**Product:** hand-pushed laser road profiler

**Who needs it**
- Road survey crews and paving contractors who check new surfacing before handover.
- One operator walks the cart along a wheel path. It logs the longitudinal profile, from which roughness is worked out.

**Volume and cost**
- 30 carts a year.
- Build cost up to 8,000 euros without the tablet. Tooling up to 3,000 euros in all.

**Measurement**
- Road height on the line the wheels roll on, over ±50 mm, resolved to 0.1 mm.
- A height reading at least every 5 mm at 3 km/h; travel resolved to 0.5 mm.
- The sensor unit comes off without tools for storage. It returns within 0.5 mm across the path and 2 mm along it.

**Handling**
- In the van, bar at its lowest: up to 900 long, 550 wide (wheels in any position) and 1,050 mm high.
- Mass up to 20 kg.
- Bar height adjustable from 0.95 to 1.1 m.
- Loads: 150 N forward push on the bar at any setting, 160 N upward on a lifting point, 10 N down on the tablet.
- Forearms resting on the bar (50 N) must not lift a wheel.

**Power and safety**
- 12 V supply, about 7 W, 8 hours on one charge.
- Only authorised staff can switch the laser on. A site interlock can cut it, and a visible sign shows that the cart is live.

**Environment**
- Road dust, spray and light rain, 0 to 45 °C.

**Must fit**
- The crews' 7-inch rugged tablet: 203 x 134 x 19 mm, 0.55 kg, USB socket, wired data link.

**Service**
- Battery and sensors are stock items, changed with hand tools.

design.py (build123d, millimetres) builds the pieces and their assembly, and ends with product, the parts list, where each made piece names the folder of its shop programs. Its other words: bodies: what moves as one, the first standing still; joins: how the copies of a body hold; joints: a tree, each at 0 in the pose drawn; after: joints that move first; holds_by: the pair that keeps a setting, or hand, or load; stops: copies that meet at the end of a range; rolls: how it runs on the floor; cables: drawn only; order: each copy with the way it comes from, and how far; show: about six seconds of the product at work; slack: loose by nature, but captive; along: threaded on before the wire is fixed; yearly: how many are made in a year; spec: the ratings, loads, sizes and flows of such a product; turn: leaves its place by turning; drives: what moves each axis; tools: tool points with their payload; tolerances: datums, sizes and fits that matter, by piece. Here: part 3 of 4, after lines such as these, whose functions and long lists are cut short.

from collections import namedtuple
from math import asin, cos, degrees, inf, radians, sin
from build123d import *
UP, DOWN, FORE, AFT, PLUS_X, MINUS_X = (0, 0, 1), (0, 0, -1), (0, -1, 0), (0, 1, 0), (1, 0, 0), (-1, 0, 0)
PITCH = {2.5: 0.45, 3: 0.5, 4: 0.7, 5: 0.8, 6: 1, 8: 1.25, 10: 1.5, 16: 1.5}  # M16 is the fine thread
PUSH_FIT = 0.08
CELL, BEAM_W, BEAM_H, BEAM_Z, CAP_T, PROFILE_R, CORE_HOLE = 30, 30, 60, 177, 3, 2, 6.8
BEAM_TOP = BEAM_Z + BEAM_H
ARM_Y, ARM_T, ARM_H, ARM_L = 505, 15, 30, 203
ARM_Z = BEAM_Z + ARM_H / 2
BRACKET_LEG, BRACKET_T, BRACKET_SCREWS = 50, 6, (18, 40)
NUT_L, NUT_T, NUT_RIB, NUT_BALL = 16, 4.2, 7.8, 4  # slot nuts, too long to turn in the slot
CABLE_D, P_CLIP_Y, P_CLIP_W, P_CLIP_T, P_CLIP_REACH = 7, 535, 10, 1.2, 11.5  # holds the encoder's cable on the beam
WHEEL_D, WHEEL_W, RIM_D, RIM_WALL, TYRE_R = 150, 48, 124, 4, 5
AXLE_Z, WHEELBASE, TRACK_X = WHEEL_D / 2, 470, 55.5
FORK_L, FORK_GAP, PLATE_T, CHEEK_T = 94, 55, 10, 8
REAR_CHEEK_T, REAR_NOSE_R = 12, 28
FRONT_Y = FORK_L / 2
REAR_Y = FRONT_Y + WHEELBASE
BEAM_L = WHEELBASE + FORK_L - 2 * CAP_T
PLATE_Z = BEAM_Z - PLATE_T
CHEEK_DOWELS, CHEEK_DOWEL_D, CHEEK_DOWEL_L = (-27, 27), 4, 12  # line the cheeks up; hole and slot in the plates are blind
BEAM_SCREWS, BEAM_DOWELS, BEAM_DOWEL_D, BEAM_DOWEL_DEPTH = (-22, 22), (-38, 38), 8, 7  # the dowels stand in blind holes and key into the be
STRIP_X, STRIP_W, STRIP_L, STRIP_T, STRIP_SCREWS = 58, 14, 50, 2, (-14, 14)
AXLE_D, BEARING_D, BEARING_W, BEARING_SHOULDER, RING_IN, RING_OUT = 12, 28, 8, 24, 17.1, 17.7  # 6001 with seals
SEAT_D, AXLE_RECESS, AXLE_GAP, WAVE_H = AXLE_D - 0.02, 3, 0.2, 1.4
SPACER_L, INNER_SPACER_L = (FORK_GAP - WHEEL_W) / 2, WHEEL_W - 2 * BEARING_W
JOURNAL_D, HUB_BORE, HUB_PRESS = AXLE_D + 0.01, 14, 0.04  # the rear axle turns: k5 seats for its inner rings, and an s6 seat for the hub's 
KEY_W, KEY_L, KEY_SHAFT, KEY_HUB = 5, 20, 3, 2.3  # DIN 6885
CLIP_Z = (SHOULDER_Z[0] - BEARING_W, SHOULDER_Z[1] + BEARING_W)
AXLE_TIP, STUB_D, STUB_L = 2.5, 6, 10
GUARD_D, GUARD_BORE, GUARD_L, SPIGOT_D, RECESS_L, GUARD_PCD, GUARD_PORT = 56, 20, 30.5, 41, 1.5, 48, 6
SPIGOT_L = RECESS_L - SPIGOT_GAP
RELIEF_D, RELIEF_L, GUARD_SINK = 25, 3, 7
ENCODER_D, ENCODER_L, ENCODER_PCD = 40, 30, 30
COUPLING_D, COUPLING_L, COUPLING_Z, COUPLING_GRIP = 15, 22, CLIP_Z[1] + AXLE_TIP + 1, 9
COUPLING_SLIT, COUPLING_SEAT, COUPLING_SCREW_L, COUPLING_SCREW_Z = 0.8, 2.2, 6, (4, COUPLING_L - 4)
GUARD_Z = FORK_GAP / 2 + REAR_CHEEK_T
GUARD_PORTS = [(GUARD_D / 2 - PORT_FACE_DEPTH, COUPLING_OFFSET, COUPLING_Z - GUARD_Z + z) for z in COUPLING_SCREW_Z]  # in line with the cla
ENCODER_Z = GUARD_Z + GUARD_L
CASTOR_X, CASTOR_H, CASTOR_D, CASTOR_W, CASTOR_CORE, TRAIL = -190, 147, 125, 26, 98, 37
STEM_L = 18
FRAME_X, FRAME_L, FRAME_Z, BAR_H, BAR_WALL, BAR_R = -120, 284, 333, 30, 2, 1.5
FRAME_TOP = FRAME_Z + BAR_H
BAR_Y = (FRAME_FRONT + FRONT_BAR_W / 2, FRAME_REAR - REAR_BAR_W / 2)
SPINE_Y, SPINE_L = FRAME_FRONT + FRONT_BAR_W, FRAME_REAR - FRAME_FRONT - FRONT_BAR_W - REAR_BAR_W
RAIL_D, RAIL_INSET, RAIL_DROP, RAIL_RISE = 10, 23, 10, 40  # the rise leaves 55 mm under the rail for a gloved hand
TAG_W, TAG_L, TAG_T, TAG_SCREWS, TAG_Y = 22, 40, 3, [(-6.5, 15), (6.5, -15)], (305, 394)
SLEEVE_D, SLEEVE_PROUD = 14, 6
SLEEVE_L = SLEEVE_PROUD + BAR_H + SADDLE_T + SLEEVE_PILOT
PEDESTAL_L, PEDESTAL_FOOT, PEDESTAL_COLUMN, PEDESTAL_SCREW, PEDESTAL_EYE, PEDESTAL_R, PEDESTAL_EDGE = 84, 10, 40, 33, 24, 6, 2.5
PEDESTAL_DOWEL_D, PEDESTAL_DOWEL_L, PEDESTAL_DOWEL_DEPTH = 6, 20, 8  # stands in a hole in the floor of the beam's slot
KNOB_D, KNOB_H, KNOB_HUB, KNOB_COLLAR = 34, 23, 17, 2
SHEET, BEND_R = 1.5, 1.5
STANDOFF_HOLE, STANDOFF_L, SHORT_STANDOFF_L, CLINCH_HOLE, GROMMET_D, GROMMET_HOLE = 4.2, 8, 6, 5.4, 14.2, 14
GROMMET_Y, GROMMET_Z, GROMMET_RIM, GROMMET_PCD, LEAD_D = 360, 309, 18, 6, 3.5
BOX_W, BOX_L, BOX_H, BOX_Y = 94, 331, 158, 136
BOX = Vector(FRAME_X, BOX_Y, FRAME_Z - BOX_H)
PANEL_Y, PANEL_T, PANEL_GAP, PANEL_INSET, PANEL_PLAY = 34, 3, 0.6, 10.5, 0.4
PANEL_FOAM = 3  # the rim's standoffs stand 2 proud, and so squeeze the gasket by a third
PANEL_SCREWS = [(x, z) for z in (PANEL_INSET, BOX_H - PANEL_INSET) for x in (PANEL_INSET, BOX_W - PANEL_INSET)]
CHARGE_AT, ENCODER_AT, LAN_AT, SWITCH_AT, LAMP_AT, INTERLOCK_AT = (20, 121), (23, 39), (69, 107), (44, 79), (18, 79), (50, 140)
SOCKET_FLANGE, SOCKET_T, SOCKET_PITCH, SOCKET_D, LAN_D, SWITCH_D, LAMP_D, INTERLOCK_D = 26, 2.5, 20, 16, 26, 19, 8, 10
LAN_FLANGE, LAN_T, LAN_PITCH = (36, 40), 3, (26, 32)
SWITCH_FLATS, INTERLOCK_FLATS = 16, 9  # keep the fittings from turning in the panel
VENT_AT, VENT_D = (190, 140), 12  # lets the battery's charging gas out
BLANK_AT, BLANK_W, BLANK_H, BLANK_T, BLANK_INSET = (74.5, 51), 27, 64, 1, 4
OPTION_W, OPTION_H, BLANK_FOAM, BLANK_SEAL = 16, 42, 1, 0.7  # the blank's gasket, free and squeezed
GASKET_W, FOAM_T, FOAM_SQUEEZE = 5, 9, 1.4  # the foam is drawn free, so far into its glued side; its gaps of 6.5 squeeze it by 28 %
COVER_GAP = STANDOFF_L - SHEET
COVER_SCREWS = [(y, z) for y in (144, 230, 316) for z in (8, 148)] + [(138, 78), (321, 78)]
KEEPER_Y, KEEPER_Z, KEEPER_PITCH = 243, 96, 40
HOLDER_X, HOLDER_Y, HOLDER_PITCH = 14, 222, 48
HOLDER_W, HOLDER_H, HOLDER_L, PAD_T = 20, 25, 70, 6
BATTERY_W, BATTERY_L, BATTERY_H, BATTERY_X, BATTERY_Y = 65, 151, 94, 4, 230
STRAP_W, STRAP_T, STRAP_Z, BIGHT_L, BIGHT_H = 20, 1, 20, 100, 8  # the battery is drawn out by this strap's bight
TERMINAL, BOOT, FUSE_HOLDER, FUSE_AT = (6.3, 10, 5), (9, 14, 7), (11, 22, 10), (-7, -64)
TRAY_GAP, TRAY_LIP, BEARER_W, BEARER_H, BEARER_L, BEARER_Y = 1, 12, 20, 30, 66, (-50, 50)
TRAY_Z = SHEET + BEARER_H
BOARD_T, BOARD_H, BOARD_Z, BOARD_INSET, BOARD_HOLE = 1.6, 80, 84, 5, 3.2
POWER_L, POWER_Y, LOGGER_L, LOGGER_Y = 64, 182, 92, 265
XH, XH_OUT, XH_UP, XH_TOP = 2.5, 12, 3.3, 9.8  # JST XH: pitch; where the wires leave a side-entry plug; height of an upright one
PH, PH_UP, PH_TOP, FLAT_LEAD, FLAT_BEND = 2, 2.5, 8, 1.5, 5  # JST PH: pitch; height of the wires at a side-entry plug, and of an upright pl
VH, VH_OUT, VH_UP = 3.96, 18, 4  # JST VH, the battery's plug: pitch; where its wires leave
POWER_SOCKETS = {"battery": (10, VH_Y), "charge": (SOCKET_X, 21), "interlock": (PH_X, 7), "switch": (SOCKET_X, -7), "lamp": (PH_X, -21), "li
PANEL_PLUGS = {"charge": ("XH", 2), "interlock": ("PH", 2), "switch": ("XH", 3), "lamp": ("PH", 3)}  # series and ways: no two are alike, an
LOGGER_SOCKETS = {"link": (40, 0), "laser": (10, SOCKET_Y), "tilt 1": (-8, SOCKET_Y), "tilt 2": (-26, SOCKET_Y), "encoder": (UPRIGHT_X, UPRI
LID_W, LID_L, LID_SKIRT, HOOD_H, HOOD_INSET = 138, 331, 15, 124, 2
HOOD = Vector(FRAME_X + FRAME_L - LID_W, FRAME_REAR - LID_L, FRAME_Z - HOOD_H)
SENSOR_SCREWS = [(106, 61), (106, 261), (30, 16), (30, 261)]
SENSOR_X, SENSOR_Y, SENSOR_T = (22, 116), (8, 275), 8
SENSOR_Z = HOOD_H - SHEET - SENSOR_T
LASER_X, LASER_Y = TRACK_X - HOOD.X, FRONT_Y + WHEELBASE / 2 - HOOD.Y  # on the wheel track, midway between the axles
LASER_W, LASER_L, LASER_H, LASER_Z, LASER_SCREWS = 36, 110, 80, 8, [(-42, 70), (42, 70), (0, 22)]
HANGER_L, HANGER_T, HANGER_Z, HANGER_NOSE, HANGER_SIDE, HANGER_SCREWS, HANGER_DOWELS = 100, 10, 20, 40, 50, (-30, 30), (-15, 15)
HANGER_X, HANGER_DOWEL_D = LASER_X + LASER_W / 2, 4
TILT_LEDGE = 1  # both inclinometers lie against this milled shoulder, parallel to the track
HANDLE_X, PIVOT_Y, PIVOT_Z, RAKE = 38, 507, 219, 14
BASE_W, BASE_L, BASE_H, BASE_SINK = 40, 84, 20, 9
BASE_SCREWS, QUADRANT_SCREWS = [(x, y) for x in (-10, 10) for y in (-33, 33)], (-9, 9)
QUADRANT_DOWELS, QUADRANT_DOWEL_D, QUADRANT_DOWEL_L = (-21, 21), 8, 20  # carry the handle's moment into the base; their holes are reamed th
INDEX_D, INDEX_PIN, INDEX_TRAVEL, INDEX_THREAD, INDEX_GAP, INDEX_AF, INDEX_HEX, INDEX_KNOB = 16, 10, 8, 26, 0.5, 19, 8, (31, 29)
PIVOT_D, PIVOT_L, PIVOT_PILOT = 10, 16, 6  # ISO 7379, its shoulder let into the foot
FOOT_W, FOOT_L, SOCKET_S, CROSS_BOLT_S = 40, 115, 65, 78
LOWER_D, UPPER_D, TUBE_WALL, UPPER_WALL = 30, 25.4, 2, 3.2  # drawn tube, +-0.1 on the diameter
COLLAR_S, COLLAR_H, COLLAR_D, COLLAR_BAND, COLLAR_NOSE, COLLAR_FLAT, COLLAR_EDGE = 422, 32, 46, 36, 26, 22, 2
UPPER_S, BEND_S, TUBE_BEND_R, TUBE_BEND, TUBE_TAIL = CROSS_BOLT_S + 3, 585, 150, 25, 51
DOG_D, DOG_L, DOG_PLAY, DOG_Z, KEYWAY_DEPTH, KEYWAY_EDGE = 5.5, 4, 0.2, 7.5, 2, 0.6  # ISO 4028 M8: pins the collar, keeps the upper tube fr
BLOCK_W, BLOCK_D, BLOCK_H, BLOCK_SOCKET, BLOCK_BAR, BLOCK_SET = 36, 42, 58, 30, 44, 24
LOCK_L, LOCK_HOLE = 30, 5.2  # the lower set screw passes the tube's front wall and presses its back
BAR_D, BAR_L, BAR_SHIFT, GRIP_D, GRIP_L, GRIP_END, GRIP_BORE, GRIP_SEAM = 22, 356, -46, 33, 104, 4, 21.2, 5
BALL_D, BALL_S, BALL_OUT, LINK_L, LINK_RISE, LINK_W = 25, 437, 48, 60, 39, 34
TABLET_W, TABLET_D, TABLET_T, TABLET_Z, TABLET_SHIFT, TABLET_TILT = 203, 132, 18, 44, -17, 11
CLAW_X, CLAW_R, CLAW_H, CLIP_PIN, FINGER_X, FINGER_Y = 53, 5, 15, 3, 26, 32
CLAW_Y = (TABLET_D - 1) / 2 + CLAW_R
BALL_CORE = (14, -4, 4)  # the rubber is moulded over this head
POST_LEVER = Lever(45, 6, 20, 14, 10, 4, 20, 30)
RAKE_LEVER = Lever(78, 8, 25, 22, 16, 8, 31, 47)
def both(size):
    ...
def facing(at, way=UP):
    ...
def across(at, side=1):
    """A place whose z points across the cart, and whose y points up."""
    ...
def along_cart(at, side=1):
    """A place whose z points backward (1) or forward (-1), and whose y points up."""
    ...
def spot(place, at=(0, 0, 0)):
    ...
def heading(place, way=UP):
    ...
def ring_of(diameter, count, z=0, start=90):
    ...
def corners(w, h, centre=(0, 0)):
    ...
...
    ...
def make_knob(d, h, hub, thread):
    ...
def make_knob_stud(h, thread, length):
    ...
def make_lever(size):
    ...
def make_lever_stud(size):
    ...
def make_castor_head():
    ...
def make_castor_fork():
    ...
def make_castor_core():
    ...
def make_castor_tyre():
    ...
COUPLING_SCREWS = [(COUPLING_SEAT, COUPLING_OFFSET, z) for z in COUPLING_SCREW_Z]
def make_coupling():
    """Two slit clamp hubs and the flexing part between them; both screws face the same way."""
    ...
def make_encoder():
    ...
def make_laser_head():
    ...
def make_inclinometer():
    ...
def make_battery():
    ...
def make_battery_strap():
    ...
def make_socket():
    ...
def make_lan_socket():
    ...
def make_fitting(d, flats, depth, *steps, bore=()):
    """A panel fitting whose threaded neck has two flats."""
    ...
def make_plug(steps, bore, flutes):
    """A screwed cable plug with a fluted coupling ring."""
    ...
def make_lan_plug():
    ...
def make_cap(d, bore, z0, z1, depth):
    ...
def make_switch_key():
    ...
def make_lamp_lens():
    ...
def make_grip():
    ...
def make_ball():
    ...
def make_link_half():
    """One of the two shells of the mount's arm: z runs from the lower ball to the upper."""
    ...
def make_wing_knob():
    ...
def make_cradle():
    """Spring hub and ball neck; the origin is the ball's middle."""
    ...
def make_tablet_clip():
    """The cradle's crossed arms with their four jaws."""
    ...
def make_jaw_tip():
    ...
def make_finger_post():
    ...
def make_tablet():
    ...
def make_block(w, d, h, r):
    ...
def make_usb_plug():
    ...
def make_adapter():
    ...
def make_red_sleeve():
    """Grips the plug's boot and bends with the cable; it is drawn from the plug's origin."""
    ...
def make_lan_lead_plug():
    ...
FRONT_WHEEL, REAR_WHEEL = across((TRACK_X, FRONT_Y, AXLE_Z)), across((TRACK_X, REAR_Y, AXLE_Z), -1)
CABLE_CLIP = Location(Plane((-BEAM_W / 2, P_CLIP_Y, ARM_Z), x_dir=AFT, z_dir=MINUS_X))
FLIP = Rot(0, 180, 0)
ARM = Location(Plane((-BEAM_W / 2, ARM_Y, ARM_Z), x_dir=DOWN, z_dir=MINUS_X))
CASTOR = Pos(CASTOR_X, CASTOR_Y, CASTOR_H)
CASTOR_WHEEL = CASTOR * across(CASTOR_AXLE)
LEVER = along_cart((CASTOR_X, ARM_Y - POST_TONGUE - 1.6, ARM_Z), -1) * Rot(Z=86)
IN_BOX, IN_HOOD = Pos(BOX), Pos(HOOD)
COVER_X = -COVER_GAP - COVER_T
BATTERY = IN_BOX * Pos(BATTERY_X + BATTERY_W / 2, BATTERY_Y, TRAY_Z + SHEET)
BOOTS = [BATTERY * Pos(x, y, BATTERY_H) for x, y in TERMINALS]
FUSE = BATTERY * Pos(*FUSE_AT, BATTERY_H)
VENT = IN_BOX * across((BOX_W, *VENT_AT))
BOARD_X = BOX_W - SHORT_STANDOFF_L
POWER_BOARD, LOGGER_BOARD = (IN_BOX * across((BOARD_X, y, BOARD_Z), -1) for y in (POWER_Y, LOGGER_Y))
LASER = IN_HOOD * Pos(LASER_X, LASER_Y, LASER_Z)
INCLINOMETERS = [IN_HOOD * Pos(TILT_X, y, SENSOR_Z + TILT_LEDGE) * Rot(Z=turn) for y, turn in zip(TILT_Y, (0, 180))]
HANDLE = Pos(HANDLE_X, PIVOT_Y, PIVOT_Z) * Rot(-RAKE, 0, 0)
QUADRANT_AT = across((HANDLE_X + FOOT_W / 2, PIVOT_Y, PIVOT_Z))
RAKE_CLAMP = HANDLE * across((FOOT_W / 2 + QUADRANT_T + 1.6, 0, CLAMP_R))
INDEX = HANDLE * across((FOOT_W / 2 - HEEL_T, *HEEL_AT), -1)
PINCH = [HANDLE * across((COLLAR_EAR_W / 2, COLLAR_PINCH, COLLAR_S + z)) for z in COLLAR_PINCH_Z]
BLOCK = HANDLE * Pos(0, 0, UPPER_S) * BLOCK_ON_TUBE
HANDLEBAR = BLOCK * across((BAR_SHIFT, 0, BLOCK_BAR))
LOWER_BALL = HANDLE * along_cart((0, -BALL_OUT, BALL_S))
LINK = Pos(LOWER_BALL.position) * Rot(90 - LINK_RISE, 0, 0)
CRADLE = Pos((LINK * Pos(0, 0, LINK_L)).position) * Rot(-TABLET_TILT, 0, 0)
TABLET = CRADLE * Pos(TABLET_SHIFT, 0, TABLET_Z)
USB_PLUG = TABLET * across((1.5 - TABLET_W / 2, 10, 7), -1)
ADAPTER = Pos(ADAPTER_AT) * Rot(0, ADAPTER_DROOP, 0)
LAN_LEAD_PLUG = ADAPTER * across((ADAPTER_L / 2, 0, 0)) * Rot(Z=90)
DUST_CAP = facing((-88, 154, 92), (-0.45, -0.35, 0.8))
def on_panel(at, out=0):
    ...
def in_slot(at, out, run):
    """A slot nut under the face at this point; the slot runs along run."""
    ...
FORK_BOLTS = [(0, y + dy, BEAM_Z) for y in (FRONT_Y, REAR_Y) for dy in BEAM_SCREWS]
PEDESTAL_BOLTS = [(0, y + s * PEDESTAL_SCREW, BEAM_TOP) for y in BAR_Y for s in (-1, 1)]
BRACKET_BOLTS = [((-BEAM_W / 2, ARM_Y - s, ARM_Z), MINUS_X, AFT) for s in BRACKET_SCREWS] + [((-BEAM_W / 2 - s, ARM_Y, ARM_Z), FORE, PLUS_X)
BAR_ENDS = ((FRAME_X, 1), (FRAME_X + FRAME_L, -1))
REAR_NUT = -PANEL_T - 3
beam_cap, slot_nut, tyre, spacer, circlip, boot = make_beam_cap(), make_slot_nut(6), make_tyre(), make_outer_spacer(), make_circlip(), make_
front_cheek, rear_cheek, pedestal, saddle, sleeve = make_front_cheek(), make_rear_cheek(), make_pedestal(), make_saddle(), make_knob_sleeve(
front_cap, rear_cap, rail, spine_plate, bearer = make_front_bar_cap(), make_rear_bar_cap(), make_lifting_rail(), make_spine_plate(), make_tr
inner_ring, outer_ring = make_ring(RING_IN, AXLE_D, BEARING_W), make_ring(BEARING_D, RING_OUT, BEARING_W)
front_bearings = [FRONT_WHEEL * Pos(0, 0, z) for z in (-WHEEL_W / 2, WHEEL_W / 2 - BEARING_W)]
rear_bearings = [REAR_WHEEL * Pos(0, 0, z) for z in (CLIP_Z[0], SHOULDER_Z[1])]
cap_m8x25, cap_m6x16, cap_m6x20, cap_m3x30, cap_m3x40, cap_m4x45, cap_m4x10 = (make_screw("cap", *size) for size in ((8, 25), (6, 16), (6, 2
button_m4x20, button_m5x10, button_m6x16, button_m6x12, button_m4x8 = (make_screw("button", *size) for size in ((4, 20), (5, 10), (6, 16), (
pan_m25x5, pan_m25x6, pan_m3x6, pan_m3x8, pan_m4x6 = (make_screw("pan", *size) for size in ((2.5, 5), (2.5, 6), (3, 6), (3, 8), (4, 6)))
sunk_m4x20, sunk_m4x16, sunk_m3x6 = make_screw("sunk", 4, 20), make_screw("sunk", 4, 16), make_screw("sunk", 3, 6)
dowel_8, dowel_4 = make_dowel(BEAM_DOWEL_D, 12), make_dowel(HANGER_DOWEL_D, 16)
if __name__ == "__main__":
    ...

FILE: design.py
    cheek_dowel, pedestal_dowel, quadrant_dowel = make_dowel(CHEEK_DOWEL_D, CHEEK_DOWEL_L), make_dowel(PEDESTAL_DOWEL_D, PEDESTAL_DOWEL_L), make_dowel(QUADRANT_DOWEL_D, QUADRANT_DOWEL_L)
    short_standoff, cap_m2x6 = make_ring(STANDOFF_HOLE, 3, SHORT_STANDOFF_L), make_screw("cap", 2, COUPLING_SCREW_L)
    standoff, clinch_nut = make_ring(STANDOFF_HOLE, 3, STANDOFF_L), make_round((CLINCH_HOLE, -0.9, 0), (7.9, 0, 2), bore=[(4, -1, 2)])
    grommet, guard_plug = make_grommet(), make_round((GUARD_PORT + PUSH_FIT, -6, 0), (8.5, 0, 1.2))
    knob, knob_stud = make_knob(KNOB_D, KNOB_H, KNOB_HUB, 8), make_knob_stud(KNOB_H, 8, 60)
    socket, inclinometer, grip, ball, link_half, finger, jaw_tip = make_socket(), make_inclinometer(), make_grip(), make_ball(), make_link_half(), make_finger_post(), make_jaw_tip()
    assembly = Compound(children=[
        along_cart((0, CAP_T, BEAM_Z + BEAM_H / 2)) * make_main_beam(),  # Main beam-1
        *[along_cart((0, y, BEAM_Z + BEAM_H / 2), side) * beam_cap for y, side in ((CAP_T, -1), (CAP_T + BEAM_L, 1))],  # Beam cap
        Pos(0, FRONT_Y, PLATE_Z) * make_front_fork_plate(),  # Front fork plate-1
        Pos(0, REAR_Y, PLATE_Z) * make_rear_fork_plate(),  # Rear fork plate-1
        *[Pos(0, y + dy, BEAM_Z - BEAM_DOWEL_DEPTH) * dowel_8 for y in (FRONT_Y, REAR_Y) for dy in BEAM_DOWELS],  # Fork dowel
        *[facing((x, y, PLATE_Z), DOWN) * cap_m6x16 for x, y, _ in FORK_BOLTS],  # Fork bolt
        *[in_slot(at, DOWN, AFT) * slot_nut for at in FORK_BOLTS],  # Slot nut
        *[in_slot(at, UP, AFT) * slot_nut for at in PEDESTAL_BOLTS],  # Slot nut
        *[in_slot(*bolt) * slot_nut for bolt in BRACKET_BOLTS],  # Slot nut
        in_slot((CASTOR_X, ARM_Y, ARM_Z), FORE, PLUS_X) * slot_nut,  # Slot nut-13
        in_slot((-BEAM_W / 2, P_CLIP_Y + P_CLIP_REACH, ARM_Z), MINUS_X, AFT) * make_slot_nut(4),  # Clip nut-1
        CABLE_CLIP * make_cable_clip(),  # Cable clip-1
        CABLE_CLIP * Pos(P_CLIP_REACH, 0, 2 * P_CLIP_T + 0.2) * make_screw("pan", 4, 10),  # Clip screw-1
        Pos(STRIP_X, FRONT_Y, BEAM_Z) * make_fork_strip(),  # Fork strip-1
        *[Pos(STRIP_X, FRONT_Y + y, BEAM_Z + STRIP_T) * button_m5x10 for y in STRIP_SCREWS],  # Strip screw
        *[across((TRACK_X + side * FORK_GAP / 2, FRONT_Y, AXLE_Z), side) * front_cheek for side in (-1, 1)],  # Front cheek
        *[across((TRACK_X + side * FORK_GAP / 2, REAR_Y, AXLE_Z), side) * rear_cheek for side in (-1, 1)],  # Rear cheek
        *[Pos(TRACK_X + x, at + y, PLATE_Z - CHEEK_DOWEL_L / 2) * cheek_dowel for at, t in ((FRONT_Y, CHEEK_T), (REAR_Y, REAR_CHEEK_T)) for x in both(FORK_GAP + t) for y in CHEEK_DOWELS],  # Cheek dowel
        *[Pos(x, FRONT_Y + y, BEAM_Z) * button_m4x20 for x, y, _ in cheek_screws(CHEEK_T)],  # Front cheek screw
        *[Pos(x, REAR_Y + y, BEAM_Z) * sunk_m4x20 for x, y, _ in cheek_screws(REAR_CHEEK_T)],  # Rear cheek screw
        FRONT_WHEEL * Rot(Z=22) * make_front_hub(),  # Front hub-1
        REAR_WHEEL * make_rear_hub(),  # Rear hub-1
        *[place * tyre for place in (FRONT_WHEEL, REAR_WHEEL)],  # Tyre
        *[place * inner_ring for place in front_bearings + rear_bearings],  # Bearing inner ring
        *[place * outer_ring for place in front_bearings + rear_bearings],  # Bearing outer ring
        FRONT_WHEEL * Pos(0, 0, WHEEL_W / 2 - BEARING_W - WAVE_H) * make_wave_washer(),  # Wave washer-1
        FRONT_WHEEL * make_front_axle(),  # Front axle-1
        FRONT_WHEEL * Pos(0, 0, -INNER_SPACER_L / 2) * make_inner_spacer(),  # Inner spacer-1
        *[FRONT_WHEEL * Pos(0, 0, z) * spacer for z in (-FORK_GAP / 2, WHEEL_W / 2)],  # Outer spacer
        *[across((TRACK_X + side * (FORK_GAP / 2 + CHEEK_T), FRONT_Y, AXLE_Z), side) * button_m6x16 for side in (-1, 1)],  # Axle screw
        REAR_WHEEL * make_rear_axle(),  # Rear axle-1

        REAR_WHEEL * Location(Plane((HUB_BORE / 2 - KEY_SHAFT, 0, 0), x_dir=UP, z_dir=PLUS_X)) * make_key(),  # Key-1
        *[REAR_WHEEL * Pos(0, 0, z) * turn * circlip for z, turn in zip(CLIP_Z, (FLIP, Pos()))],  # Circlip
        REAR_WHEEL * Pos(0, 0, COUPLING_Z) * make_coupling(),  # Coupling-1
        *[REAR_WHEEL * Pos(0, 0, COUPLING_Z) * facing(at, PLUS_X) * cap_m2x6 for at in COUPLING_SCREWS],  # Coupling screw
        REAR_WHEEL * Pos(0, 0, GUARD_Z) * make_encoder_guard(),  # Encoder guard-1
        *[REAR_WHEEL * Pos(at) * cap_m3x40 for at in ring_of(GUARD_PCD, 3, ENCODER_Z, -90)],  # Guard screw
        *[REAR_WHEEL * Pos(0, 0, GUARD_Z) * facing(at, PLUS_X) * guard_plug for at in GUARD_PORTS],  # Guard plug
        REAR_WHEEL * Pos(0, 0, ENCODER_Z) * make_encoder(),  # Encoder-1
        REAR_WHEEL * make_round((STUB_D, COUPLING_Z + COUPLING_L - COUPLING_GRIP, ENCODER_Z + 11.9)),  # Encoder shaft-1
        *[REAR_WHEEL * Pos(at) * FLIP * cap_m3x30 for at in ring_of(ENCODER_PCD, 3, GUARD_Z - SPIGOT_L + GUARD_SINK)],  # Encoder screw
        ARM * make_outrigger_arm(),  # Outrigger arm-1
        ARM * Pos(0, 0, ARM_L) * make_arm_cap(),  # Arm cap-1
        Pos(-BEAM_W / 2, ARM_Y, ARM_Z) * Rot(Z=180) * make_arm_bracket(),  # Arm bracket-1
        *[facing(Vector(at) + Vector(out) * BRACKET_T, out) * button_m6x12 for at, out, _ in BRACKET_BOLTS],  # Bracket screw
        *[facing((x, ARM_Y + ARM_T, ARM_Z), AFT) * cap_m4x10 for x in STOP_X],  # Stop screw
        CASTOR * make_castor_post(),  # Castor post-1
        LEVER * Pos(0, 0, -1.6) * make_ring(12, 6.4, 1.6),  # Lever washer-1
        LEVER * make_lever(POST_LEVER),  # Lever-1
        LEVER * make_lever_stud(POST_LEVER),  # Lever stud-1
        CASTOR * make_castor_head(),  # Castor head-1
        CASTOR * make_castor_fork(),  # Castor fork-1
        CASTOR_WHEEL * make_castor_core(),  # Castor core-1
        CASTOR_WHEEL * make_castor_tyre(),  # Castor tyre-1
        *[across((0, y, BEAM_TOP)) * pedestal for y in BAR_Y],  # Pedestal
        *[Pos(0, y, BEAM_TOP + PEDESTAL_DOWEL_DEPTH - PEDESTAL_DOWEL_L) * pedestal_dowel for y in BAR_Y],  # Pedestal dowel
        *[Pos(x, y, z + PEDESTAL_FOOT) * cap_m6x16 for x, y, z in PEDESTAL_BOLTS],  # Pedestal bolt
        across((0, BAR_Y[0], FRAME_Z + BAR_H / 2)) * make_front_crossbar(),  # Front crossbar-1
        across((0, BAR_Y[1], FRAME_Z + BAR_H / 2)) * make_rear_crossbar(),  # Rear crossbar-1
        along_cart((0, SPINE_Y, FRAME_Z + BAR_H / 2)) * make_spine(),  # Spine-1
        *[along_cart((x + side * RAIL_INSET, SPINE_Y, FRAME_TOP - RAIL_DROP)) * rail for x, side in BAR_ENDS],  # Lifting rail
        *[across((x, BAR_Y[0], FRAME_Z + BAR_H / 2), side) * front_cap for x, side in BAR_ENDS],  # Front bar cap
        *[across((x, BAR_Y[1], FRAME_Z + BAR_H / 2), side) * rear_cap for x, side in BAR_ENDS],  # Rear bar cap
        *[Pos(0, y, FRAME_TOP + SLEEVE_PROUD - SLEEVE_L) * sleeve for y in BAR_Y],  # Knob sleeve
        *[Pos(0, y, FRAME_Z) * saddle for y in BAR_Y],  # Saddle
        *[Pos(0, y, FRAME_TOP) * spine_plate for y in TAG_Y],  # Spine plate
        *[Pos(dx, y + dy, FRAME_TOP + TAG_T) * sunk_m3x6 for y in TAG_Y for dx, dy in TAG_SCREWS],  # Spine plate screw
        *[Pos(0, y, FRAME_TOP + SLEEVE_PROUD) * knob for y in BAR_Y],  # Unit knob
        *[Pos(0, y, FRAME_TOP + SLEEVE_PROUD) * knob_stud for y in BAR_Y],  # Unit knob stud
        IN_BOX * make_control_outer(),  # Control outer-1
        IN_BOX * make_control_inner(),  # Control inner-1
        on_panel((0, 0), PANEL_Y - BOX_L) * make_control_back(),  # Control back-1
        on_panel((0, 0), -PANEL_T - SHORT_STANDOFF_L) * make_panel_rim(),  # Panel rim-1
        *[on_panel(at, -PANEL_T - SHORT_STANDOFF_L) * short_standoff for at in PANEL_SCREWS],  # Panel standoff
        on_panel((0, 0), -PANEL_T - PANEL_FOAM) * make_panel_gasket(),  # Panel gasket-1
        VENT * make_round((VENT_D, -8, 0), (17, 0, 6)),  # Vent-1
        VENT * Pos(0, 0, -SHEET - 3) * make_nut(VENT_D, 15, 3),  # Vent nut-1
        *[IN_BOX * across((BATTERY_X, BATTERY_Y + y, SHEET + BEARER_H / 2)) * bearer for y in BEARER_Y],  # Tray bearer
        IN_BOX * Pos(BATTERY_X, BATTERY_Y, TRAY_Z) * make_battery_tray(),  # Battery tray-1
        BATTERY * make_battery(),  # Battery-1
        BATTERY * Pos(0, 0, STRAP_Z) * make_battery_strap(),  # Battery strap-1
        *[place * boot for place in BOOTS],  # Terminal boot
        FUSE * make_block(*FUSE_HOLDER, 2),  # Battery fuse-1
        IN_BOX * along_cart((HOLDER_X, HOLDER_Y, BOX_H - SHEET - HOLDER_H / 2)) * make_battery_holder(),  # Battery holder-1
        IN_BOX * Pos(HOLDER_X, HOLDER_Y, BOX_H - SHEET - HOLDER_H) * make_battery_pad(),  # Battery pad-1
        *[IN_BOX * Pos(x, y, BOX_H) * pan_m3x6 for x, y in HOLDER_SCREWS],  # Holder screw
        *[IN_BOX * across((BOX_W, y, z), -1) * short_standoff for y, z in BOARD_SCREWS],  # Board standoff
        POWER_BOARD * make_power_board(),  # Power board-1
        LOGGER_BOARD * make_logger_board(),  # Logger board-1
        *[IN_BOX * across((BOARD_X - BOARD_T, y, z), -1) * pan_m3x6 for y, z in BOARD_SCREWS],  # Board screw
        *[IN_BOX * across((SHEET, y, z), -1) * standoff for y, z in COVER_SCREWS],  # Cover standoff
        IN_BOX * across((FOAM_SQUEEZE, *WINDOW_AT), -1) * make_cover_gasket(),  # Cover gasket-1
        IN_BOX * Pos(COVER_X, 0, 0) * make_side_cover(),  # Side cover-1
        *[IN_BOX * across((COVER_X, y, z), -1) * pan_m3x6 for y, z in COVER_SCREWS],  # Cover screw
        IN_BOX * across((-COVER_GAP, KEEPER_Y, KEEPER_Z)) * make_battery_keeper(),  # Battery keeper-1
        *[IN_BOX * across((COVER_X, y, z), -1) * pan_m3x8 for y, z in KEEPER_SCREWS],  # Keeper screw
        on_panel((0, 0), -PANEL_T) * make_connector_panel(),  # Connector panel-1
        *[on_panel(at) * pan_m3x8 for at in PANEL_SCREWS],  # Panel screw
        on_panel(BLANK_AT, BLANK_SEAL - BLANK_FOAM) * make_blank_gasket(),  # Blank gasket-1
        on_panel(BLANK_AT, BLANK_SEAL) * make_blank_plate(),  # Blank plate-1
        *[on_panel(at, BLANK_SEAL + BLANK_T) * pan_m25x5 for at in BLANK_SCREWS],  # Blank screw
        on_panel(CHARGE_AT) * socket,  # Charge socket-1
        on_panel(ENCODER_AT) * socket,  # Encoder socket-1
        *[on_panel(at, SOCKET_T) * pan_m25x6 for at in SOCKET_SCREWS],  # Socket screw
        *[on_panel(at, LAN_T) * pan_m25x6 for at in LAN_SCREWS],  # Socket screw
        on_panel(CHARGE_AT) * make_cap(27, 18, 6, 17, 8),  # Charge cap-1
        on_panel(ENCODER_AT) * make_plug([(24, 6, 20), (18, 20, 32), (24, 32, 42), (12, 42, 50)], (18, 6, 14), 12),  # Encoder plug-1
        DUST_CAP * make_cap(22, 18, 0, 11, 8),  # Dust cap-1
        on_panel(LAN_AT) * make_lan_socket(),  # LAN socket-1
        on_panel(LAN_AT) * make_lan_plug(),  # LAN plug-1
        on_panel(SWITCH_AT) * make_fitting(SWITCH_D, SWITCH_FLATS, 28, (25, 0, 8), bore=[(12, 0, 8)]),  # Key switch-1
        on_panel(SWITCH_AT) * make_switch_key(),  # Switch key-1
        on_panel(SWITCH_AT, REAR_NUT) * make_nut(SWITCH_D, 22, 3),  # Switch nut-1
        on_panel(LAMP_AT) * make_round((LAMP_D, -18, 0), (11, 0, 1.5)),  # Lamp bezel-1
        on_panel(LAMP_AT, 1.5) * make_lamp_lens(),  # Lamp lens-1
        on_panel(LAMP_AT, REAR_NUT) * make_nut(LAMP_D, 10, 3),  # Lamp nut-1
        on_panel(INTERLOCK_AT) * make_fitting(INTERLOCK_D, INTERLOCK_FLATS, 12, (13, 0, 3), (9.6, 3, 15)),  # Interlock socket-1
        on_panel(INTERLOCK_AT, REAR_NUT) * make_nut(INTERLOCK_D, 13, 3),  # Interlock nut-1
        on_panel(INTERLOCK_AT) * make_cap(13.5, 9.6, 7, 20, 8),  # Interlock cap-1
        across((BOX.X + BOX_W, GROMMET_Y, GROMMET_Z)) * grommet,  # Grommet-1
        across((HOOD.X + HOOD_INSET, GROMMET_Y, GROMMET_Z), -1) * grommet,  # Grommet-2
        IN_HOOD * make_laser_lid(),  # Laser lid-1
        IN_HOOD * make_hood_outer(),  # Hood outer-1
        IN_HOOD * make_hood_inner(),  # Hood inner-1
        *[IN_HOOD * facing((x, y, TAB_Z - MID), DOWN) * clinch_nut for x, y in HOOD_SCREWS],  # Clinch nut
        *[IN_HOOD * Pos(x, y, HOOD_H) * pan_m4x6 for x, y in HOOD_SCREWS],  # Hood screw
        IN_HOOD * Pos(LASER_X, LASER_Y, SHEET - FOAM_SQUEEZE) * make_laser_collar(),  # Laser collar-1
        IN_HOOD * Pos(0, 0, SENSOR_Z) * make_sensor_plate(),  # Sensor plate-1
        *[IN_HOOD * Pos(x, y, HOOD_H) * button_m4x8 for x, y in SENSOR_SCREWS],  # Sensor plate screw
        IN_HOOD * across((HANGER_X, LASER_Y, 0)) * make_laser_hanger(),  # Laser hanger-1
        *[IN_HOOD * Pos(HANGER_X + HANGER_T / 2, LASER_Y + y, SENSOR_Z - 8.5) * dowel_4 for y in HANGER_DOWELS],  # Hanger dowel
        *[IN_HOOD * Pos(HANGER_X + HANGER_T / 2, LASER_Y + y, SENSOR_Z + SENSOR_T) * sunk_m4x16 for y in HANGER_SCREWS],  # Hanger screw
        LASER * make_laser_head(),  # Laser head-1
        *[LASER * across((-LASER_W / 2, y, z), -1) * cap_m4x45 for y, z in LASER_SCREWS],  # Laser screw
        *[place * inclinometer for place in INCLINOMETERS],  # Inclinometer
        *[IN_HOOD * facing((x, y, SENSOR_Z + TILT_LEDGE - 4), DOWN) * cap_m4x10 for x, y in TILT_SCREWS],  # Inclinometer screw
        Pos(HANDLE_X, REAR_Y, BEAM_Z) * make_handle_base(),  # Handle base-1
        *[Pos(HANDLE_X + x, REAR_Y + y, BEAM_Z + BASE_H - BASE_SINK) * cap_m6x20 for x, y in BASE_SCREWS],  # Base screw
        QUADRANT_AT * make_handle_quadrant(),  # Handle quadrant-1
        *[QUADRANT_AT * Pos(at) * cap_m8x25 for at in on_base(QUADRANT_SCREWS)],  # Quadrant screw
        *[QUADRANT_AT * Pos(at) * FLIP * quadrant_dowel for at in on_base(QUADRANT_DOWELS)],  # Quadrant dowel
        HANDLE * make_handle_foot(),  # Handle foot-1
        INDEX * make_index_plunger(),  # Index plunger-1
        INDEX * make_index_pin(),  # Index pin-1
        QUADRANT_AT * Pos(0, 0, -PIVOT_PILOT) * make_pivot_screw(),  # Pivot screw-1
        RAKE_CLAMP * Pos(0, 0, -1.6) * make_ring(16, 8.4, 1.6),  # Rake washer-1
        RAKE_CLAMP * make_lever(RAKE_LEVER),  # Rake lever-1
        RAKE_CLAMP * make_lever_stud(RAKE_LEVER),  # Rake lever stud-1
        HANDLE * Pos(0, 0, SOCKET_S) * make_lower_tube(),  # Lower tube-1
        HANDLE * along_cart((0, -FOOT_W / 2, CROSS_BOLT_S), -1) * make_screw("cap", 6, CROSS_BOLT_L),  # Cross bolt-1
        HANDLE * Pos(0, 0, COLLAR_S) * make_handle_collar(),  # Handle collar-1
        PINCH[0] * cap_m6x20,  # Pinch screw-1
        HANDLE * across((LOWER_D / 2, 0, COLLAR_S + DOG_Z)) * make_key_screw(),  # Key screw-1
        PINCH[1] * make_knob(32, 21, 12, 6),  # Height knob-1
        PINCH[1] * make_knob_stud(21, 6, 20),  # Height knob stud-1
        HANDLE * Pos(0, 0, UPPER_S) * make_upper_tube(),  # Upper tube-1
        BLOCK * make_t_block(),  # T block-1
        BLOCK * along_cart((0, UPPER_D / 2 - UPPER_WALL - LOCK_L, BLOCK_SET), -1) * make_screw("set", 5, LOCK_L),  # Lock screw-1
        BLOCK * along_cart((0, -BAR_D / 2 - 6, BLOCK_BAR), -1) * make_screw("set", 5, 6),  # Set screw-1
        HANDLEBAR * make_handlebar(),  # Handlebar-1
        *[HANDLEBAR * turn * Pos(0, 0, BAR_L / 2 + GRIP_END) * grip for turn in (FLIP, Pos())],  # Grip
        LOWER_BALL * make_round(BALL_CORE, (9, 2, BALL_OUT - COLLAR_NOSE - 3), (15, BALL_OUT - COLLAR_NOSE - 3, BALL_OUT - COLLAR_NOSE), (6, BALL_OUT - COLLAR_NOSE, BALL_OUT - COLLAR_NOSE + 10)),  # Ball stud-1
        LOWER_BALL * ball,  # Base ball-1
        *[LINK * Rot(Z=turn) * link_half for turn in (180, 0)],  # Mount shell
        LINK * across((-LINK_W / 2, 0, LINK_L / 2), -1) * make_round((6, -LINK_W - 13, 0), (15, 0, 1.5), (9, 1.5, 2.5)),  # Mount bolt-1
        LINK * across((LINK_W / 2, 0, LINK_L / 2)) * Rot(Z=-55) * make_wing_knob(),  # Wing knob-1
        CRADLE * ball,  # Cradle ball-1
        CRADLE * make_cradle(),  # Cradle-1
        CRADLE * Pos(0, 0, TABLET_Z) * make_tablet_clip(),  # Tablet clip-1
        *[CRADLE * Pos(x, y, TABLET_Z + CLAW_H) * jaw_tip for x, y in corners(2 * CLAW_X, 2 * CLAW_Y)],  # Jaw tip
        *[CRADLE * Pos(x, y, TABLET_Z - 2) * FLIP * finger for x, y in corners(2 * FINGER_X, 2 * FINGER_Y)],  # Finger post
        TABLET * make_tablet(),  # Tablet-1
        TABLET * Pos(0, 0, TABLET_T - 1) * make_block(154, 90, 0.8, 0.5),  # Screen-1
        USB_PLUG * make_usb_plug(),  # USB plug-1
        ADAPTER * make_adapter(),  # LAN adapter-1
        LAN_LEAD_PLUG * make_lan_lead_plug(),  # LAN lead plug-1
        LAN_LEAD_PLUG * make_red_sleeve(),  # Red sleeve-1
    ])


# ---------------------------------------------------------------- product

BEIGE, BLACK_ALU, ALU, STEEL = "#dcd8c6 paint", "black anodised", "aluminium", "stainless steel"
AL6061, AL6063, AL5052, SS303 = "aluminium 6061-T6", "aluminium 6063-T6", "aluminium 5052-H32", "stainless steel 303"


def thread(d, pitch, start, end, male=False):
    start, end = ([0, 0, z] if isinstance(z, (int, float)) else list(z) for z in (start, end))
    return {"male": male, "d": d, "pitch": pitch, "from": start, "to": end}


def made(material, finish, *names):
    return {name: {"folder": name.lower().replace(" ", "_"), "material": material, "finish": finish} for name in names}


def bought(name, material, finish, grams, *threads, **more):
    return {"bought": name, "material": material, "finish": finish, "grams": grams, **({"threads": list(threads)} if threads else {}), **more}


def standard(size, *names):
    return {name: {"bought": size, "finish": STEEL} for name in names}


def copies(name, *numbers):
    return [f"{name}-{n}" for n in numbers or (1,)]


def every(name, count):
    return copies(name, *range(1, count + 1))


def ones(*names):
    return [f"{name}-1" for name in names]


def joined(how, piece, *others):
    return [[other, piece, how] for other in others]


def put(names, way=None, travel=40, **more):
    return {"put": names, **({"from": list(way), "travel": travel} if way else {}), **more}


def group(name, *steps):
    return {"group": name, "steps": list(steps)}


def via(body, place, at, way=None):
    return [body, spot(place, at), *([heading(place, way)] if way else [])]


def cable(d, finish, *points):
    return {"d": d, "finish": finish, "through": [p if isinstance(p[0], str) else ["chassis", list(p)] for p in points]}


def boxed(*points):
    return [via("chassis", IN_BOX, p) for p in points]


LEAD_Z = BOARD_T + XH_UP
WIRE_X = BOARD_X - LEAD_Z  # the leads run along the inner wall, round the boards' edges


def to_socket(board, at, run, straight=6, up=XH_UP, out=XH_OUT):
    """The last points of a lead that goes straight into a side-entry socket, along run in the board's plane."""
    return [via("chassis", board, (at[0] - run[0] * back, at[1] - run[1] * back, BOARD_T + up), (*run, 0)) for back in (out + straight, 0)]


def panel_pair(at, depth, name):
    (x, y), (series, ways) = POWER_SOCKETS[name], PANEL_PLUGS[name]
    pitch, up, wire = {"XH": (XH, XH_UP, 1.6), "PH": (PH, PH_UP, 1.4)}[series]
    return [cable(wire, colour, via("chassis", on_panel(at), (0, dy, -depth), DOWN), *boxed(((at[0] + WIRE_X) / 2, 100, (at[1] + BOARD_Z + y) / 2 + dy)), *to_socket(POWER_BOARD, (x, y + dy), (-1, 0), up=up))
            for dy, colour in zip(both(pitch * (ways - 1)), ("black plastic", "red plastic"))]


def panel_lead(at, depth, name, low):
    """A flat lead: it is plugged from the battery window, and its slack laid down behind the tray."""
    (x, y), top = LOGGER_SOCKETS[name], BOARD_T + PH_TOP
    rise = [((x, y - 32, LEAD_Z + 2), AFT), ((x, y - FLAT_BEND, top + FLAT_BEND), AFT), ((x, y, top), DOWN), ((x, y, BOARD_T), DOWN)]
    return cable(FLAT_LEAD, "grey plastic", via("chassis", on_panel(at), (0, 0, -depth), DOWN), *boxed((78, 110, (at[1] + low) / 2)), via("chassis", IN_BOX, (WIRE_X, 160, low), AFT),
                 via("chassis", IN_BOX, (WIRE_X, LOGGER_Y - x - 18, low), AFT), *(via("chassis", LOGGER_BOARD, *point) for point in rise))


def sensor_lead(start, name, way, *bends):
    """From a sensor through both grommets, under the roof and down into the logger."""
    (dy, dz, _), (along, up) = ring_of(GROMMET_PCD, 3)[way], LOGGER_SOCKETS[name]
    y, z, socket_y = GROMMET_Y + dy, GROMMET_Z + dz, LOGGER_Y - along
    return cable(LEAD_D, "grey plastic", start, *bends, ["chassis", [HOOD.X + 10, y, z], list(MINUS_X)], ["chassis", [BOX.X + BOX_W - 4, y, z], list(MINUS_X)],
                 via("chassis", IN_BOX, (74 - 4 * way, y - BOX.Y + 15, 144 + 3 * way), AFT), *to_socket(LOGGER_BOARD, (along, up), (0, -1), 1))


def battery_lead(start, colour, dx, x):
    """Its loop is the slack to draw the battery out before the boots come off."""
    along, up = POWER_SOCKETS["battery"]
    loop = [(x, 135, 135), (x + 10, 112, 138 + dx), (74, 118, 143 + dx), (WIRE_X, 150, 148 - dx)]
    return cable(2, colour, start, *boxed(*loop), *to_socket(POWER_BOARD, (along + dx, up), (0, -1), 2, VH_UP, VH_OUT))


WIND_R, WIND_S, WIND_PITCH, WIND_START = LOWER_D / 2 + 3.5, 140, 110, -120
WINDING = [via("handle", HANDLE, (WIND_R * sin(radians(WIND_START + a)), -WIND_R * cos(radians(WIND_START + a)), WIND_S + WIND_PITCH * a / 360)) for a in range(0, 856, 45)]
CASTOR_UNIT, ENCODER_UNIT = "swivel castor 125 x 26, M10 stem, brake, 80 kg", "incremental encoder 40 mm, 2000 pulses, 5 to 12 V, IP67"
KNOB_UNIT, HEIGHT_UNIT, VENT_UNIT = "star knob 34, M8x60 stud", "star knob 32 with steel collar, M6x20 stud", "membrane vent M12 x 1.5 with nut, IP67"

LEVER_UNIT, RAKE_UNIT = "adjustable clamping lever M6 x 20, lever 45 mm, zinc", "adjustable clamping lever M8 x 25, lever 78 mm, zinc"
BALL_UNIT, LINK_UNIT, CRADLE_UNIT = "mount ball 25 mm on M6 stud", "double socket mount arm for 25 mm balls", "X-shaped spring clip for 7 inch tablets, with 25 mm ball"
TABLET_UNIT, SWITCH_UNIT, LAMP_UNIT = "rugged tablet computer 7 inch", "key switch 19 mm, 2 positions, 30 V 4 A", "domed red LED lamp with bezel, 8 mm, 12 V 15 mA"
LAN_UNIT, BNC_UNIT, FLANGE_SOCKET = "RJ45 flange socket with gasket, IP67", "BNC bulkhead socket with O-ring", "circular flange socket with gasket, 30 V 5 A, IP67"
SOCKET_THREAD = thread(18, 1, 5, 14, True)
INDEX_UNIT, SLOT_NUT = "index plunger M16x1.5, pin 10, travel 8, with rest position", "slide-in T-slot nut 16 long with sprung ball, profile 30, slot 8, steel"

product = {
    "name": "Hand-pushed laser road profiler",
    "yearly": 30,
    "pieces": {
        **made(AL6063, BLACK_ALU, "Main beam", "Outrigger arm", "Arm bracket"),
        **made(AL6061, BLACK_ALU, "Pedestal", "Handle collar"),
        **made(AL6061, ALU, "Front fork plate", "Rear fork plate", "Front cheek", "Rear cheek", "Front hub", "Rear hub", "Encoder guard", "Castor post", "Sensor plate", "Laser hanger",
               "Handle base", "Handle quadrant", "Handle foot", "Lower tube", "Upper tube", "T block", "Handlebar"),
        **made(AL5052, ALU, "Fork strip", "Blank plate"),
        **made(SS303, STEEL, "Front axle", "Rear axle", "Outer spacer", "Inner spacer"),
        **made("rubber NR", "black rubber", "Tyre"),
        **made(AL6063, BEIGE, "Front crossbar", "Rear crossbar", "Spine", "Lifting rail", "Tray bearer"),
        **made(AL6063, ALU, "Battery holder"),
        **made(AL6061, BEIGE, "Knob sleeve"),
        **made(AL5052, BEIGE, "Front bar cap", "Rear bar cap", "Saddle", "Spine plate", "Control outer", "Control inner", "Control back", "Panel rim", "Battery tray", "Side cover", "Connector panel", "Laser lid", "Hood outer", "Hood inner"),
        **made("foam", "black foam", "Cover gasket", "Battery pad", "Laser collar", "Panel gasket", "Blank gasket"),
        **made("acetal (POM)", "black plastic", "Battery keeper"),
        **made("FR4", "green", "Power board", "Logger board"),
        **standard("ISO4762 M6x16", "Fork bolt", "Pedestal bolt"),
        **standard("ISO4762 M6x20", "Base screw", "Pinch screw"),
        **standard("ISO4762 M8x25", "Quadrant screw"),
        **standard("ISO4762 M6x50", "Cross bolt"),
        **standard("ISO4762 M4x10", "Inclinometer screw"),
        "Stop screw": {"bought": "ISO4762 M4x10", "finish": "blackened steel"},
        **standard("ISO4762 M4x45", "Laser screw"),
        **standard("ISO4762 M3x40", "Guard screw"),
        **standard("ISO4762 M3x30", "Encoder screw"),
        **standard("ISO4762 M2x6", "Coupling screw"),  # these come with the coupling
        **standard("ISO7380 M6x16", "Axle screw"),
        **standard("ISO7380 M6x12", "Bracket screw"),
        **standard("ISO7380 M5x10", "Strip screw"),
        **standard("ISO7380 M4x20", "Front cheek screw"),
        **standard("ISO7380 M4x8", "Sensor plate screw"),
        **standard("ISO10642 M4x20", "Rear cheek screw"),
        **standard("ISO10642 M4x16", "Hanger screw"),
        **standard("ISO10642 M3x6", "Spine plate screw"),
        **standard("ISO7045 M4x10", "Clip screw"),
        **standard("ISO7045 M4x6", "Hood screw"),
        **standard("ISO7045 M3x8", "Keeper screw", "Panel screw"),
        **standard("ISO7045 M3x6", "Board screw", "Cover screw"),
        **standard("ISO7045 M2.5x6", "Socket screw"),
        **standard("ISO7045 M2.5x5", "Blank screw"),
        **standard("ISO4026 M5x6", "Set screw"),
        **standard("ISO4026 M5x30", "Lock screw"),
        **standard("ISO2338 8x12", "Fork dowel"),
        **standard("ISO2338 8x20", "Quadrant dowel"),
        **standard("ISO2338 6x20", "Pedestal dowel"),
        **standard("ISO2338 4x16", "Hanger dowel"),
        **standard("ISO2338 4x12", "Cheek dowel"),
        **standard("ISO7089 M6", "Lever washer"),
        **standard("ISO7089 M8", "Rake washer"),
        **standard("STANDOFF M3x8", "Cover standoff"),
        **standard("STANDOFF M3x6", "Board standoff", "Panel standoff"),
        **standard("CLINCH M4", "Clinch nut"),
        **standard("BEARING 6001", "Bearing inner ring", "Bearing outer ring"),
        "Holder screw": bought("pan head sealing screw M3 x 6 with an O-ring under its head", "stainless steel", STEEL, 0.7, thread(3, 0.5, 0, -6, True)),
        "Key screw": bought("set screw with dog point ISO 4028 M8 x 12", "stainless steel", STEEL, 3, thread(8, 1.25, 12 - DOG_L, 0, True)),
        "Slot nut": bought(SLOT_NUT + ", M6", "mild steel", "zinc steel", 8, thread(6, 1, 1.6, -NUT_T)),
        "Clip nut": bought(SLOT_NUT + ", M4", "mild steel", "zinc steel", 9, thread(4, 0.7, 1.6, -NUT_T)),
        "Cable clip": bought("nylon P-clip 7 mm, 10 wide, M4, black", "PA6", "black plastic", 0.7, flexible=True),
        "Beam cap": bought("end cap for 30 x 60 profile", "PA6", "black plastic", 6),
        "Arm cap": bought("end cap for 15 x 30 profile", "PA6", "black plastic", 1.5),
        "Wave washer": bought("wave spring washer for bearing 6001, 27.6 x 23 x 0.3, free height 2.5, 40 N", "spring steel", "bright steel", 0.4, flexible=True),
        "Key": bought("parallel key DIN6885 A 5 x 5 x 20, steel C45", "steel C45", "bright steel", 3.7),
        "Circlip": bought("shaft circlip DIN 471 12 x 1, groove 11.5 x 1.1", "spring steel", "blackened steel", 0.5, flexible=True),
        "Pivot screw": bought("shoulder screw 10 x 16, M8, ISO 7379, 12.9", "alloy steel 12.9", "blackened steel", 24, thread(8, 1.25, -2.8, -13, True)),
        "Grommet": bought("split rubber grommet for three 3.5 mm cables, 14 mm hole, 1.5 mm panel", "rubber", "black rubber", 1.3, flexible=True),
        "Guard plug": bought("ribbed push plug for a 6 mm hole", "LDPE", "black plastic", 0.2),
        "Vent": bought(VENT_UNIT, "PA6", "black plastic", 2, thread(VENT_D, 1.5, 0, -8, True)),
        "Vent nut": bought(VENT_UNIT, "PA6", "black plastic", 0.4, thread(VENT_D, 1.5, 0, 3)),
        "Coupling": bought("flexible clamp coupling 15 x 22, bores 6", "aluminium", ALU, 8, *(thread(2, 0.4, (-COUPLING_SLIT / 2, y, z), (-5, y, z)) for _, y, z in COUPLING_SCREWS)),
        "Encoder": bought(ENCODER_UNIT, "aluminium", "dark grey paint", 110, *(thread(3, 0.5, (x, y, 0), (x, y, 7)) for x, y, _ in ring_of(ENCODER_PCD, 3))),
        "Encoder shaft": bought(ENCODER_UNIT, "stainless steel", STEEL, 5),
        "Lever": bought(LEVER_UNIT, "zinc", "black paint", 28),
        "Lever stud": bought(LEVER_UNIT, "stainless steel", STEEL, 11, thread(6, 1, 0, -20, True)),
        "Castor head": bought(CASTOR_UNIT, "mild steel", "zinc steel", 110, thread(10, 1.5, 0, STEM_L, True)),
        "Castor fork": bought(CASTOR_UNIT, "mild steel", "zinc steel", 240),
        "Castor core": bought(CASTOR_UNIT, "PA6", "#4c4a46 plastic", 140),
        "Castor tyre": bought(CASTOR_UNIT, "rubber", "#7d8590 rubber", 140),
        "Unit knob": bought(KNOB_UNIT, "PA6-GF30", "black plastic", 13),
        "Unit knob stud": bought(KNOB_UNIT, "stainless steel", STEEL, 28, thread(8, 1.25, 0, -60, True)),
        "Rake lever": bought(RAKE_UNIT, "zinc", "black paint", 101),
        "Rake lever stud": bought(RAKE_UNIT, "stainless steel", STEEL, 35, thread(8, 1.25, 0, -25, True)),
        "Index plunger": bought(INDEX_UNIT, "mild steel", "zinc steel", 38, thread(INDEX_D, PITCH[INDEX_D], -1, -INDEX_THREAD, True)),
        "Index pin": bought(INDEX_UNIT, "steel pin, blackened, with a pa6 knob", "black plastic", 38),
        "Height knob": bought(HEIGHT_UNIT, "PA6-GF30", "black plastic", 9),
        "Height knob stud": bought(HEIGHT_UNIT, "stainless steel", STEEL, 8, thread(6, 1, 0, -20, True)),
        "Battery": bought("sealed lead-acid battery 12 V 7 Ah, 151 x 65 x 94", "ABS", "dark grey plastic", 2500),
        "Battery strap": bought("battery pull strap, polyester webbing 20 x 1, with a finger loop", "fabric", "black fabric", 8),
        "Terminal boot": bought("push-on receptacle 6.3 mm in an insulating boot", "PVC", "black plastic", 1.2),
        "Battery fuse": bought("in-line mini blade fuse holder with cap, fuse 5 A", "PA6", "black plastic", 5),
        "Charge socket": bought(FLANGE_SOCKET + ", 2 pins", "zinc", "nickel", 22, SOCKET_THREAD),
        "Encoder socket": bought(FLANGE_SOCKET + ", 5 pins", "zinc", "black paint", 22, SOCKET_THREAD),
        "Charge cap": bought("screw cap 27 for circular socket", "aluminium", ALU, 11, thread(18, 1, 6, 14)),
        "Dust cap": bought("screw cap 22 on bead chain", "aluminium", "nickel", 6),
        "Encoder plug": bought("circular cable plug, 5 pins, IP67", "zinc", "black paint", 40, thread(18, 1, 6, 14)),
        "LAN socket": bought(LAN_UNIT, "PA6", "black plastic", 22, thread(28, 1.5, 5, 16, True)),
        "LAN plug": bought("sealed RJ45 cable plug, IP67", "PA6", "black plastic", 35, thread(28, 1.5, 6, 16)),
        "Key switch": bought(SWITCH_UNIT, "zinc", "black paint", 45, thread(SWITCH_D, 1, 0, -14, True)),
        "Switch key": bought(SWITCH_UNIT, "brass", "black plastic", 10),
        "Switch nut": bought(SWITCH_UNIT, "brass", "nickel", 4, thread(SWITCH_D, 1, 0, 3)),
        "Lamp bezel": bought(LAMP_UNIT, "brass", "nickel", 4, thread(LAMP_D, 0.75, 0, -16, True)),
        "Lamp lens": bought(LAMP_UNIT, "PC", "red plastic", 0.3),
        "Lamp nut": bought(LAMP_UNIT, "brass", "nickel", 0.8, thread(LAMP_D, 0.75, 0, 3)),
        "Interlock socket": bought(BNC_UNIT, "brass", "nickel", 10, thread(INTERLOCK_D, 0.75, 0, -9, True)),
        "Interlock nut": bought(BNC_UNIT, "brass", "nickel", 1.5, thread(INTERLOCK_D, 0.75, 0, 3)),
        "Interlock cap": bought("BNC shorting cap on bead chain", "brass", "nickel", 8),
        "Laser head": bought("laser triangulation sensor, 250 +- 100 mm, 0.02 mm, 9 to 36 V 3 W, output 0 to 5 V, IP67", "aluminium", "dark grey paint", 550),
        "Inclinometer": bought("servo inclinometer +-14.5 degrees, 9 to 18 V 0.3 W, output 0 to 5 V, IP67", "aluminium", "#2d4f86 paint", 230),
        "Grip": bought("foam handle grip 33 x 104 for 22 mm bar", "foam", "black foam", 25),
        "Ball stud": bought(BALL_UNIT, "aluminium", "black paint", 12, thread(6, 1, BALL_OUT - COLLAR_NOSE, BALL_OUT - COLLAR_NOSE + 10, True)),
        "Base ball": bought(BALL_UNIT, "rubber", "black rubber", 10),
        "Mount shell": bought(LINK_UNIT, "aluminium A380", "black paint", 55),
        "Mount bolt": bought(LINK_UNIT, "stainless steel", STEEL, 13, thread(6, 1, -LINK_W + 4, -LINK_W - 13, True)),
        "Wing knob": bought(LINK_UNIT, "PA6-GF30", "black plastic", 14, thread(6, 1, 0, 16)),
        "Cradle": bought(CRADLE_UNIT, "PA6-GF30", "black plastic", 75),
        "Cradle ball": bought(CRADLE_UNIT, "rubber", "black rubber", 10),
        "Tablet clip": bought(CRADLE_UNIT, "stainless steel", "black rubber", 60),
        "Jaw tip": bought(CRADLE_UNIT, "rubber", "black rubber", 2),
        "Finger post": bought(CRADLE_UNIT, "rubber", "#77808a rubber", 4),
        "Tablet": bought(TABLET_UNIT, "PC-ABS", "#222427 plastic", 510),
        "Screen": bought(TABLET_UNIT, "glass", "#0d1620 plastic", 30),
        "USB plug": bought("USB A plug of the adapter's lead", "PVC", "black plastic", 6),
        "LAN adapter": bought("USB to LAN adapter, 5 V", "ABS", "black plastic", 22),
        "LAN lead plug": bought("RJ45 cable plug with red strain relief", "PVC", "black plastic", 4),
        "Red sleeve": bought("RJ45 cable plug with red strain relief", "silicone", "#d0344f plastic", 3),
    },
    "bodies": {
        "chassis": ones("Main beam"),
        "front wheel": ones("Front hub", "Tyre", "Wave washer") + copies("Bearing outer ring", 1, 2),
        "rear wheel": ones("Rear hub", "Rear axle", "Key", "Coupling", "Encoder shaft") + ["Tyre-2"] + copies("Bearing inner ring", 3, 4) + every("Circlip", 2) + every("Coupling screw", 2),
        "outrigger": ones("Castor post", "Lever", "Lever stud", "Lever washer", "Castor head") + ["Slot nut-13"],
        "castor fork": ones("Castor fork"),
        "castor wheel": ones("Castor core", "Castor tyre"),
        "handle": ones("Handle foot", "Pivot screw", "Rake washer", "Rake lever", "Rake lever stud", "Index plunger", "Lower tube", "Cross bolt", "Handle collar", "Pinch screw", "Key screw", "Height knob", "Height knob stud",
                       "Ball stud", "Base ball", "LAN adapter", "LAN lead plug", "Red sleeve"),  # the adapter and its plug hang free on their two cables
        "index pin": ones("Index pin"),
        "handlebar": ones("Upper tube", "T block", "Handlebar", "Lock screw", "Set screw") + every("Grip", 2),
        "mount arm": every("Mount shell", 2) + ones("Mount bolt", "Wing knob"),
        "tablet": ones("Cradle", "Cradle ball", "Tablet clip", "Tablet", "Screen", "USB plug") + every("Jaw tip", 4) + every("Finger post", 4),
        "key": ones("Switch key"),
        "dust cap": ones("Dust cap"),
    },
    "joins": [
        # Every screw of the forks, axles, outrigger, castor and handle that isn't a knob or lever goes in with medium thread locker.
        # Screws that pass a wall of the boxes go in with thread sealant.
        # TIG welds of the top frame and the boxes, in 10 mm stitches between crossbars and boxes; the folded corners of the laser's lid are welded shut too
        *joined("weld", "Front crossbar-1", *every("Front bar cap", 2), *every("Lifting rail", 2), *ones("Spine", "Knob sleeve", "Saddle", "Control outer", "Laser lid")),
        *joined("weld", "Rear crossbar-1", *every("Rear bar cap", 2), *every("Lifting rail", 2), "Knob sleeve-2", "Saddle-2", *ones("Spine", "Control outer", "Laser lid")),
        *joined("weld", "Control inner-1", *ones("Control outer", "Control back", "Panel rim"), *every("Tray bearer", 2)),
        *joined("weld", "Control outer-1", *ones("Control back", "Panel rim")),
        *joined("weld", "Battery tray-1", *every("Tray bearer", 2)),
        *joined("weld", "Hood outer-1", "Hood inner-1"),
        *joined("press", "Control inner-1", *every("Board standoff", 8)),  # standoffs and nuts are self-clinching; they go into the single sheets, before welding
        *joined("press", "Control outer-1", *every("Cover standoff", 8)),
        *joined("press", "Panel rim-1", *every("Panel standoff", 4)),
        *joined("press", "Hood inner-1", *copies("Clinch nut", 1, 2)),
        *joined("press", "Hood outer-1", *copies("Clinch nut", 3, 4)),
        *joined("press", "Main beam-1", *every("Beam cap", 2)),
        ["Arm cap-1", "Outrigger arm-1", "press"], ["Grommet-1", "Control inner-1", "press"], ["Grommet-2", "Hood inner-1", "press"],
        *joined("press", "Encoder guard-1", *every("Guard plug", 2)),
        *joined("press", "Front fork plate-1", *copies("Fork dowel", 1, 2)),  # both forks are pushed to the same flank of the slot as they are bolted, so the wheels run in line
        *joined("press", "Rear fork plate-1", *copies("Fork dowel", 3, 4)),
        *joined("press", "Laser hanger-1", *every("Hanger dowel", 2)),
        *([f"Cheek dowel-{2 * k + n}", cheek, "press"] for k, cheek in enumerate(every("Front cheek", 2) + every("Rear cheek", 2)) for n in (1, 2)),
        *([dowel, pedestal, "press"] for dowel, pedestal in zip(every("Pedestal dowel", 2), every("Pedestal", 2))),
        *joined("press", "Handle base-1", *every("Quadrant dowel", 2)),
        *joined("press", "Front hub-1", "Bearing outer ring-1"),
        *joined("press", "Handlebar-1", *every("Grip", 2)),
        *joined("press", "Rear axle-1", "Rear hub-1", *copies("Bearing inner ring", 3, 4)),  # the wheel is warmed to 100 C and pressed on up to the collar
        ["Tyre-1", "Front hub-1", "overmould"], ["Tyre-2", "Rear hub-1", "overmould"],
        ["Cover gasket-1", "Control outer-1", "glue"], ["Battery pad-1", "Battery holder-1", "glue"], ["Laser collar-1", "Hood inner-1", "glue"],
        ["Panel gasket-1", "Panel rim-1", "glue"], ["Blank gasket-1", "Connector panel-1", "glue"],
        *joined("press", "Battery-1", *every("Terminal boot", 2)), ["Battery strap-1", "Battery-1", "tie"], ["Battery fuse-1", "Battery-1", "glue"],  # the fuse holder sits on a sticky pad
        *joined("clamp", "Coupling-1", "Rear axle-1", "Encoder shaft-1"),  # screws at 0.4 N m; the wheel is turned until they face the guard's ports
        ["Lower tube-1", "Handle foot-1", "glue"],  # retaining compound takes up the play that the cross bolt leaves
        ["Handle collar-1", "Lower tube-1", "clamp"],  # pinch screw at 3 N m
        ["Tablet clip-1", "Tablet-1", "clamp"],
        ["Interlock cap-1", "Interlock socket-1", "press"], ["USB plug-1", "Tablet-1", "press"], ["LAN lead plug-1", "LAN adapter-1", "press"],  # a bayonet, spring contacts and a latch
    ],
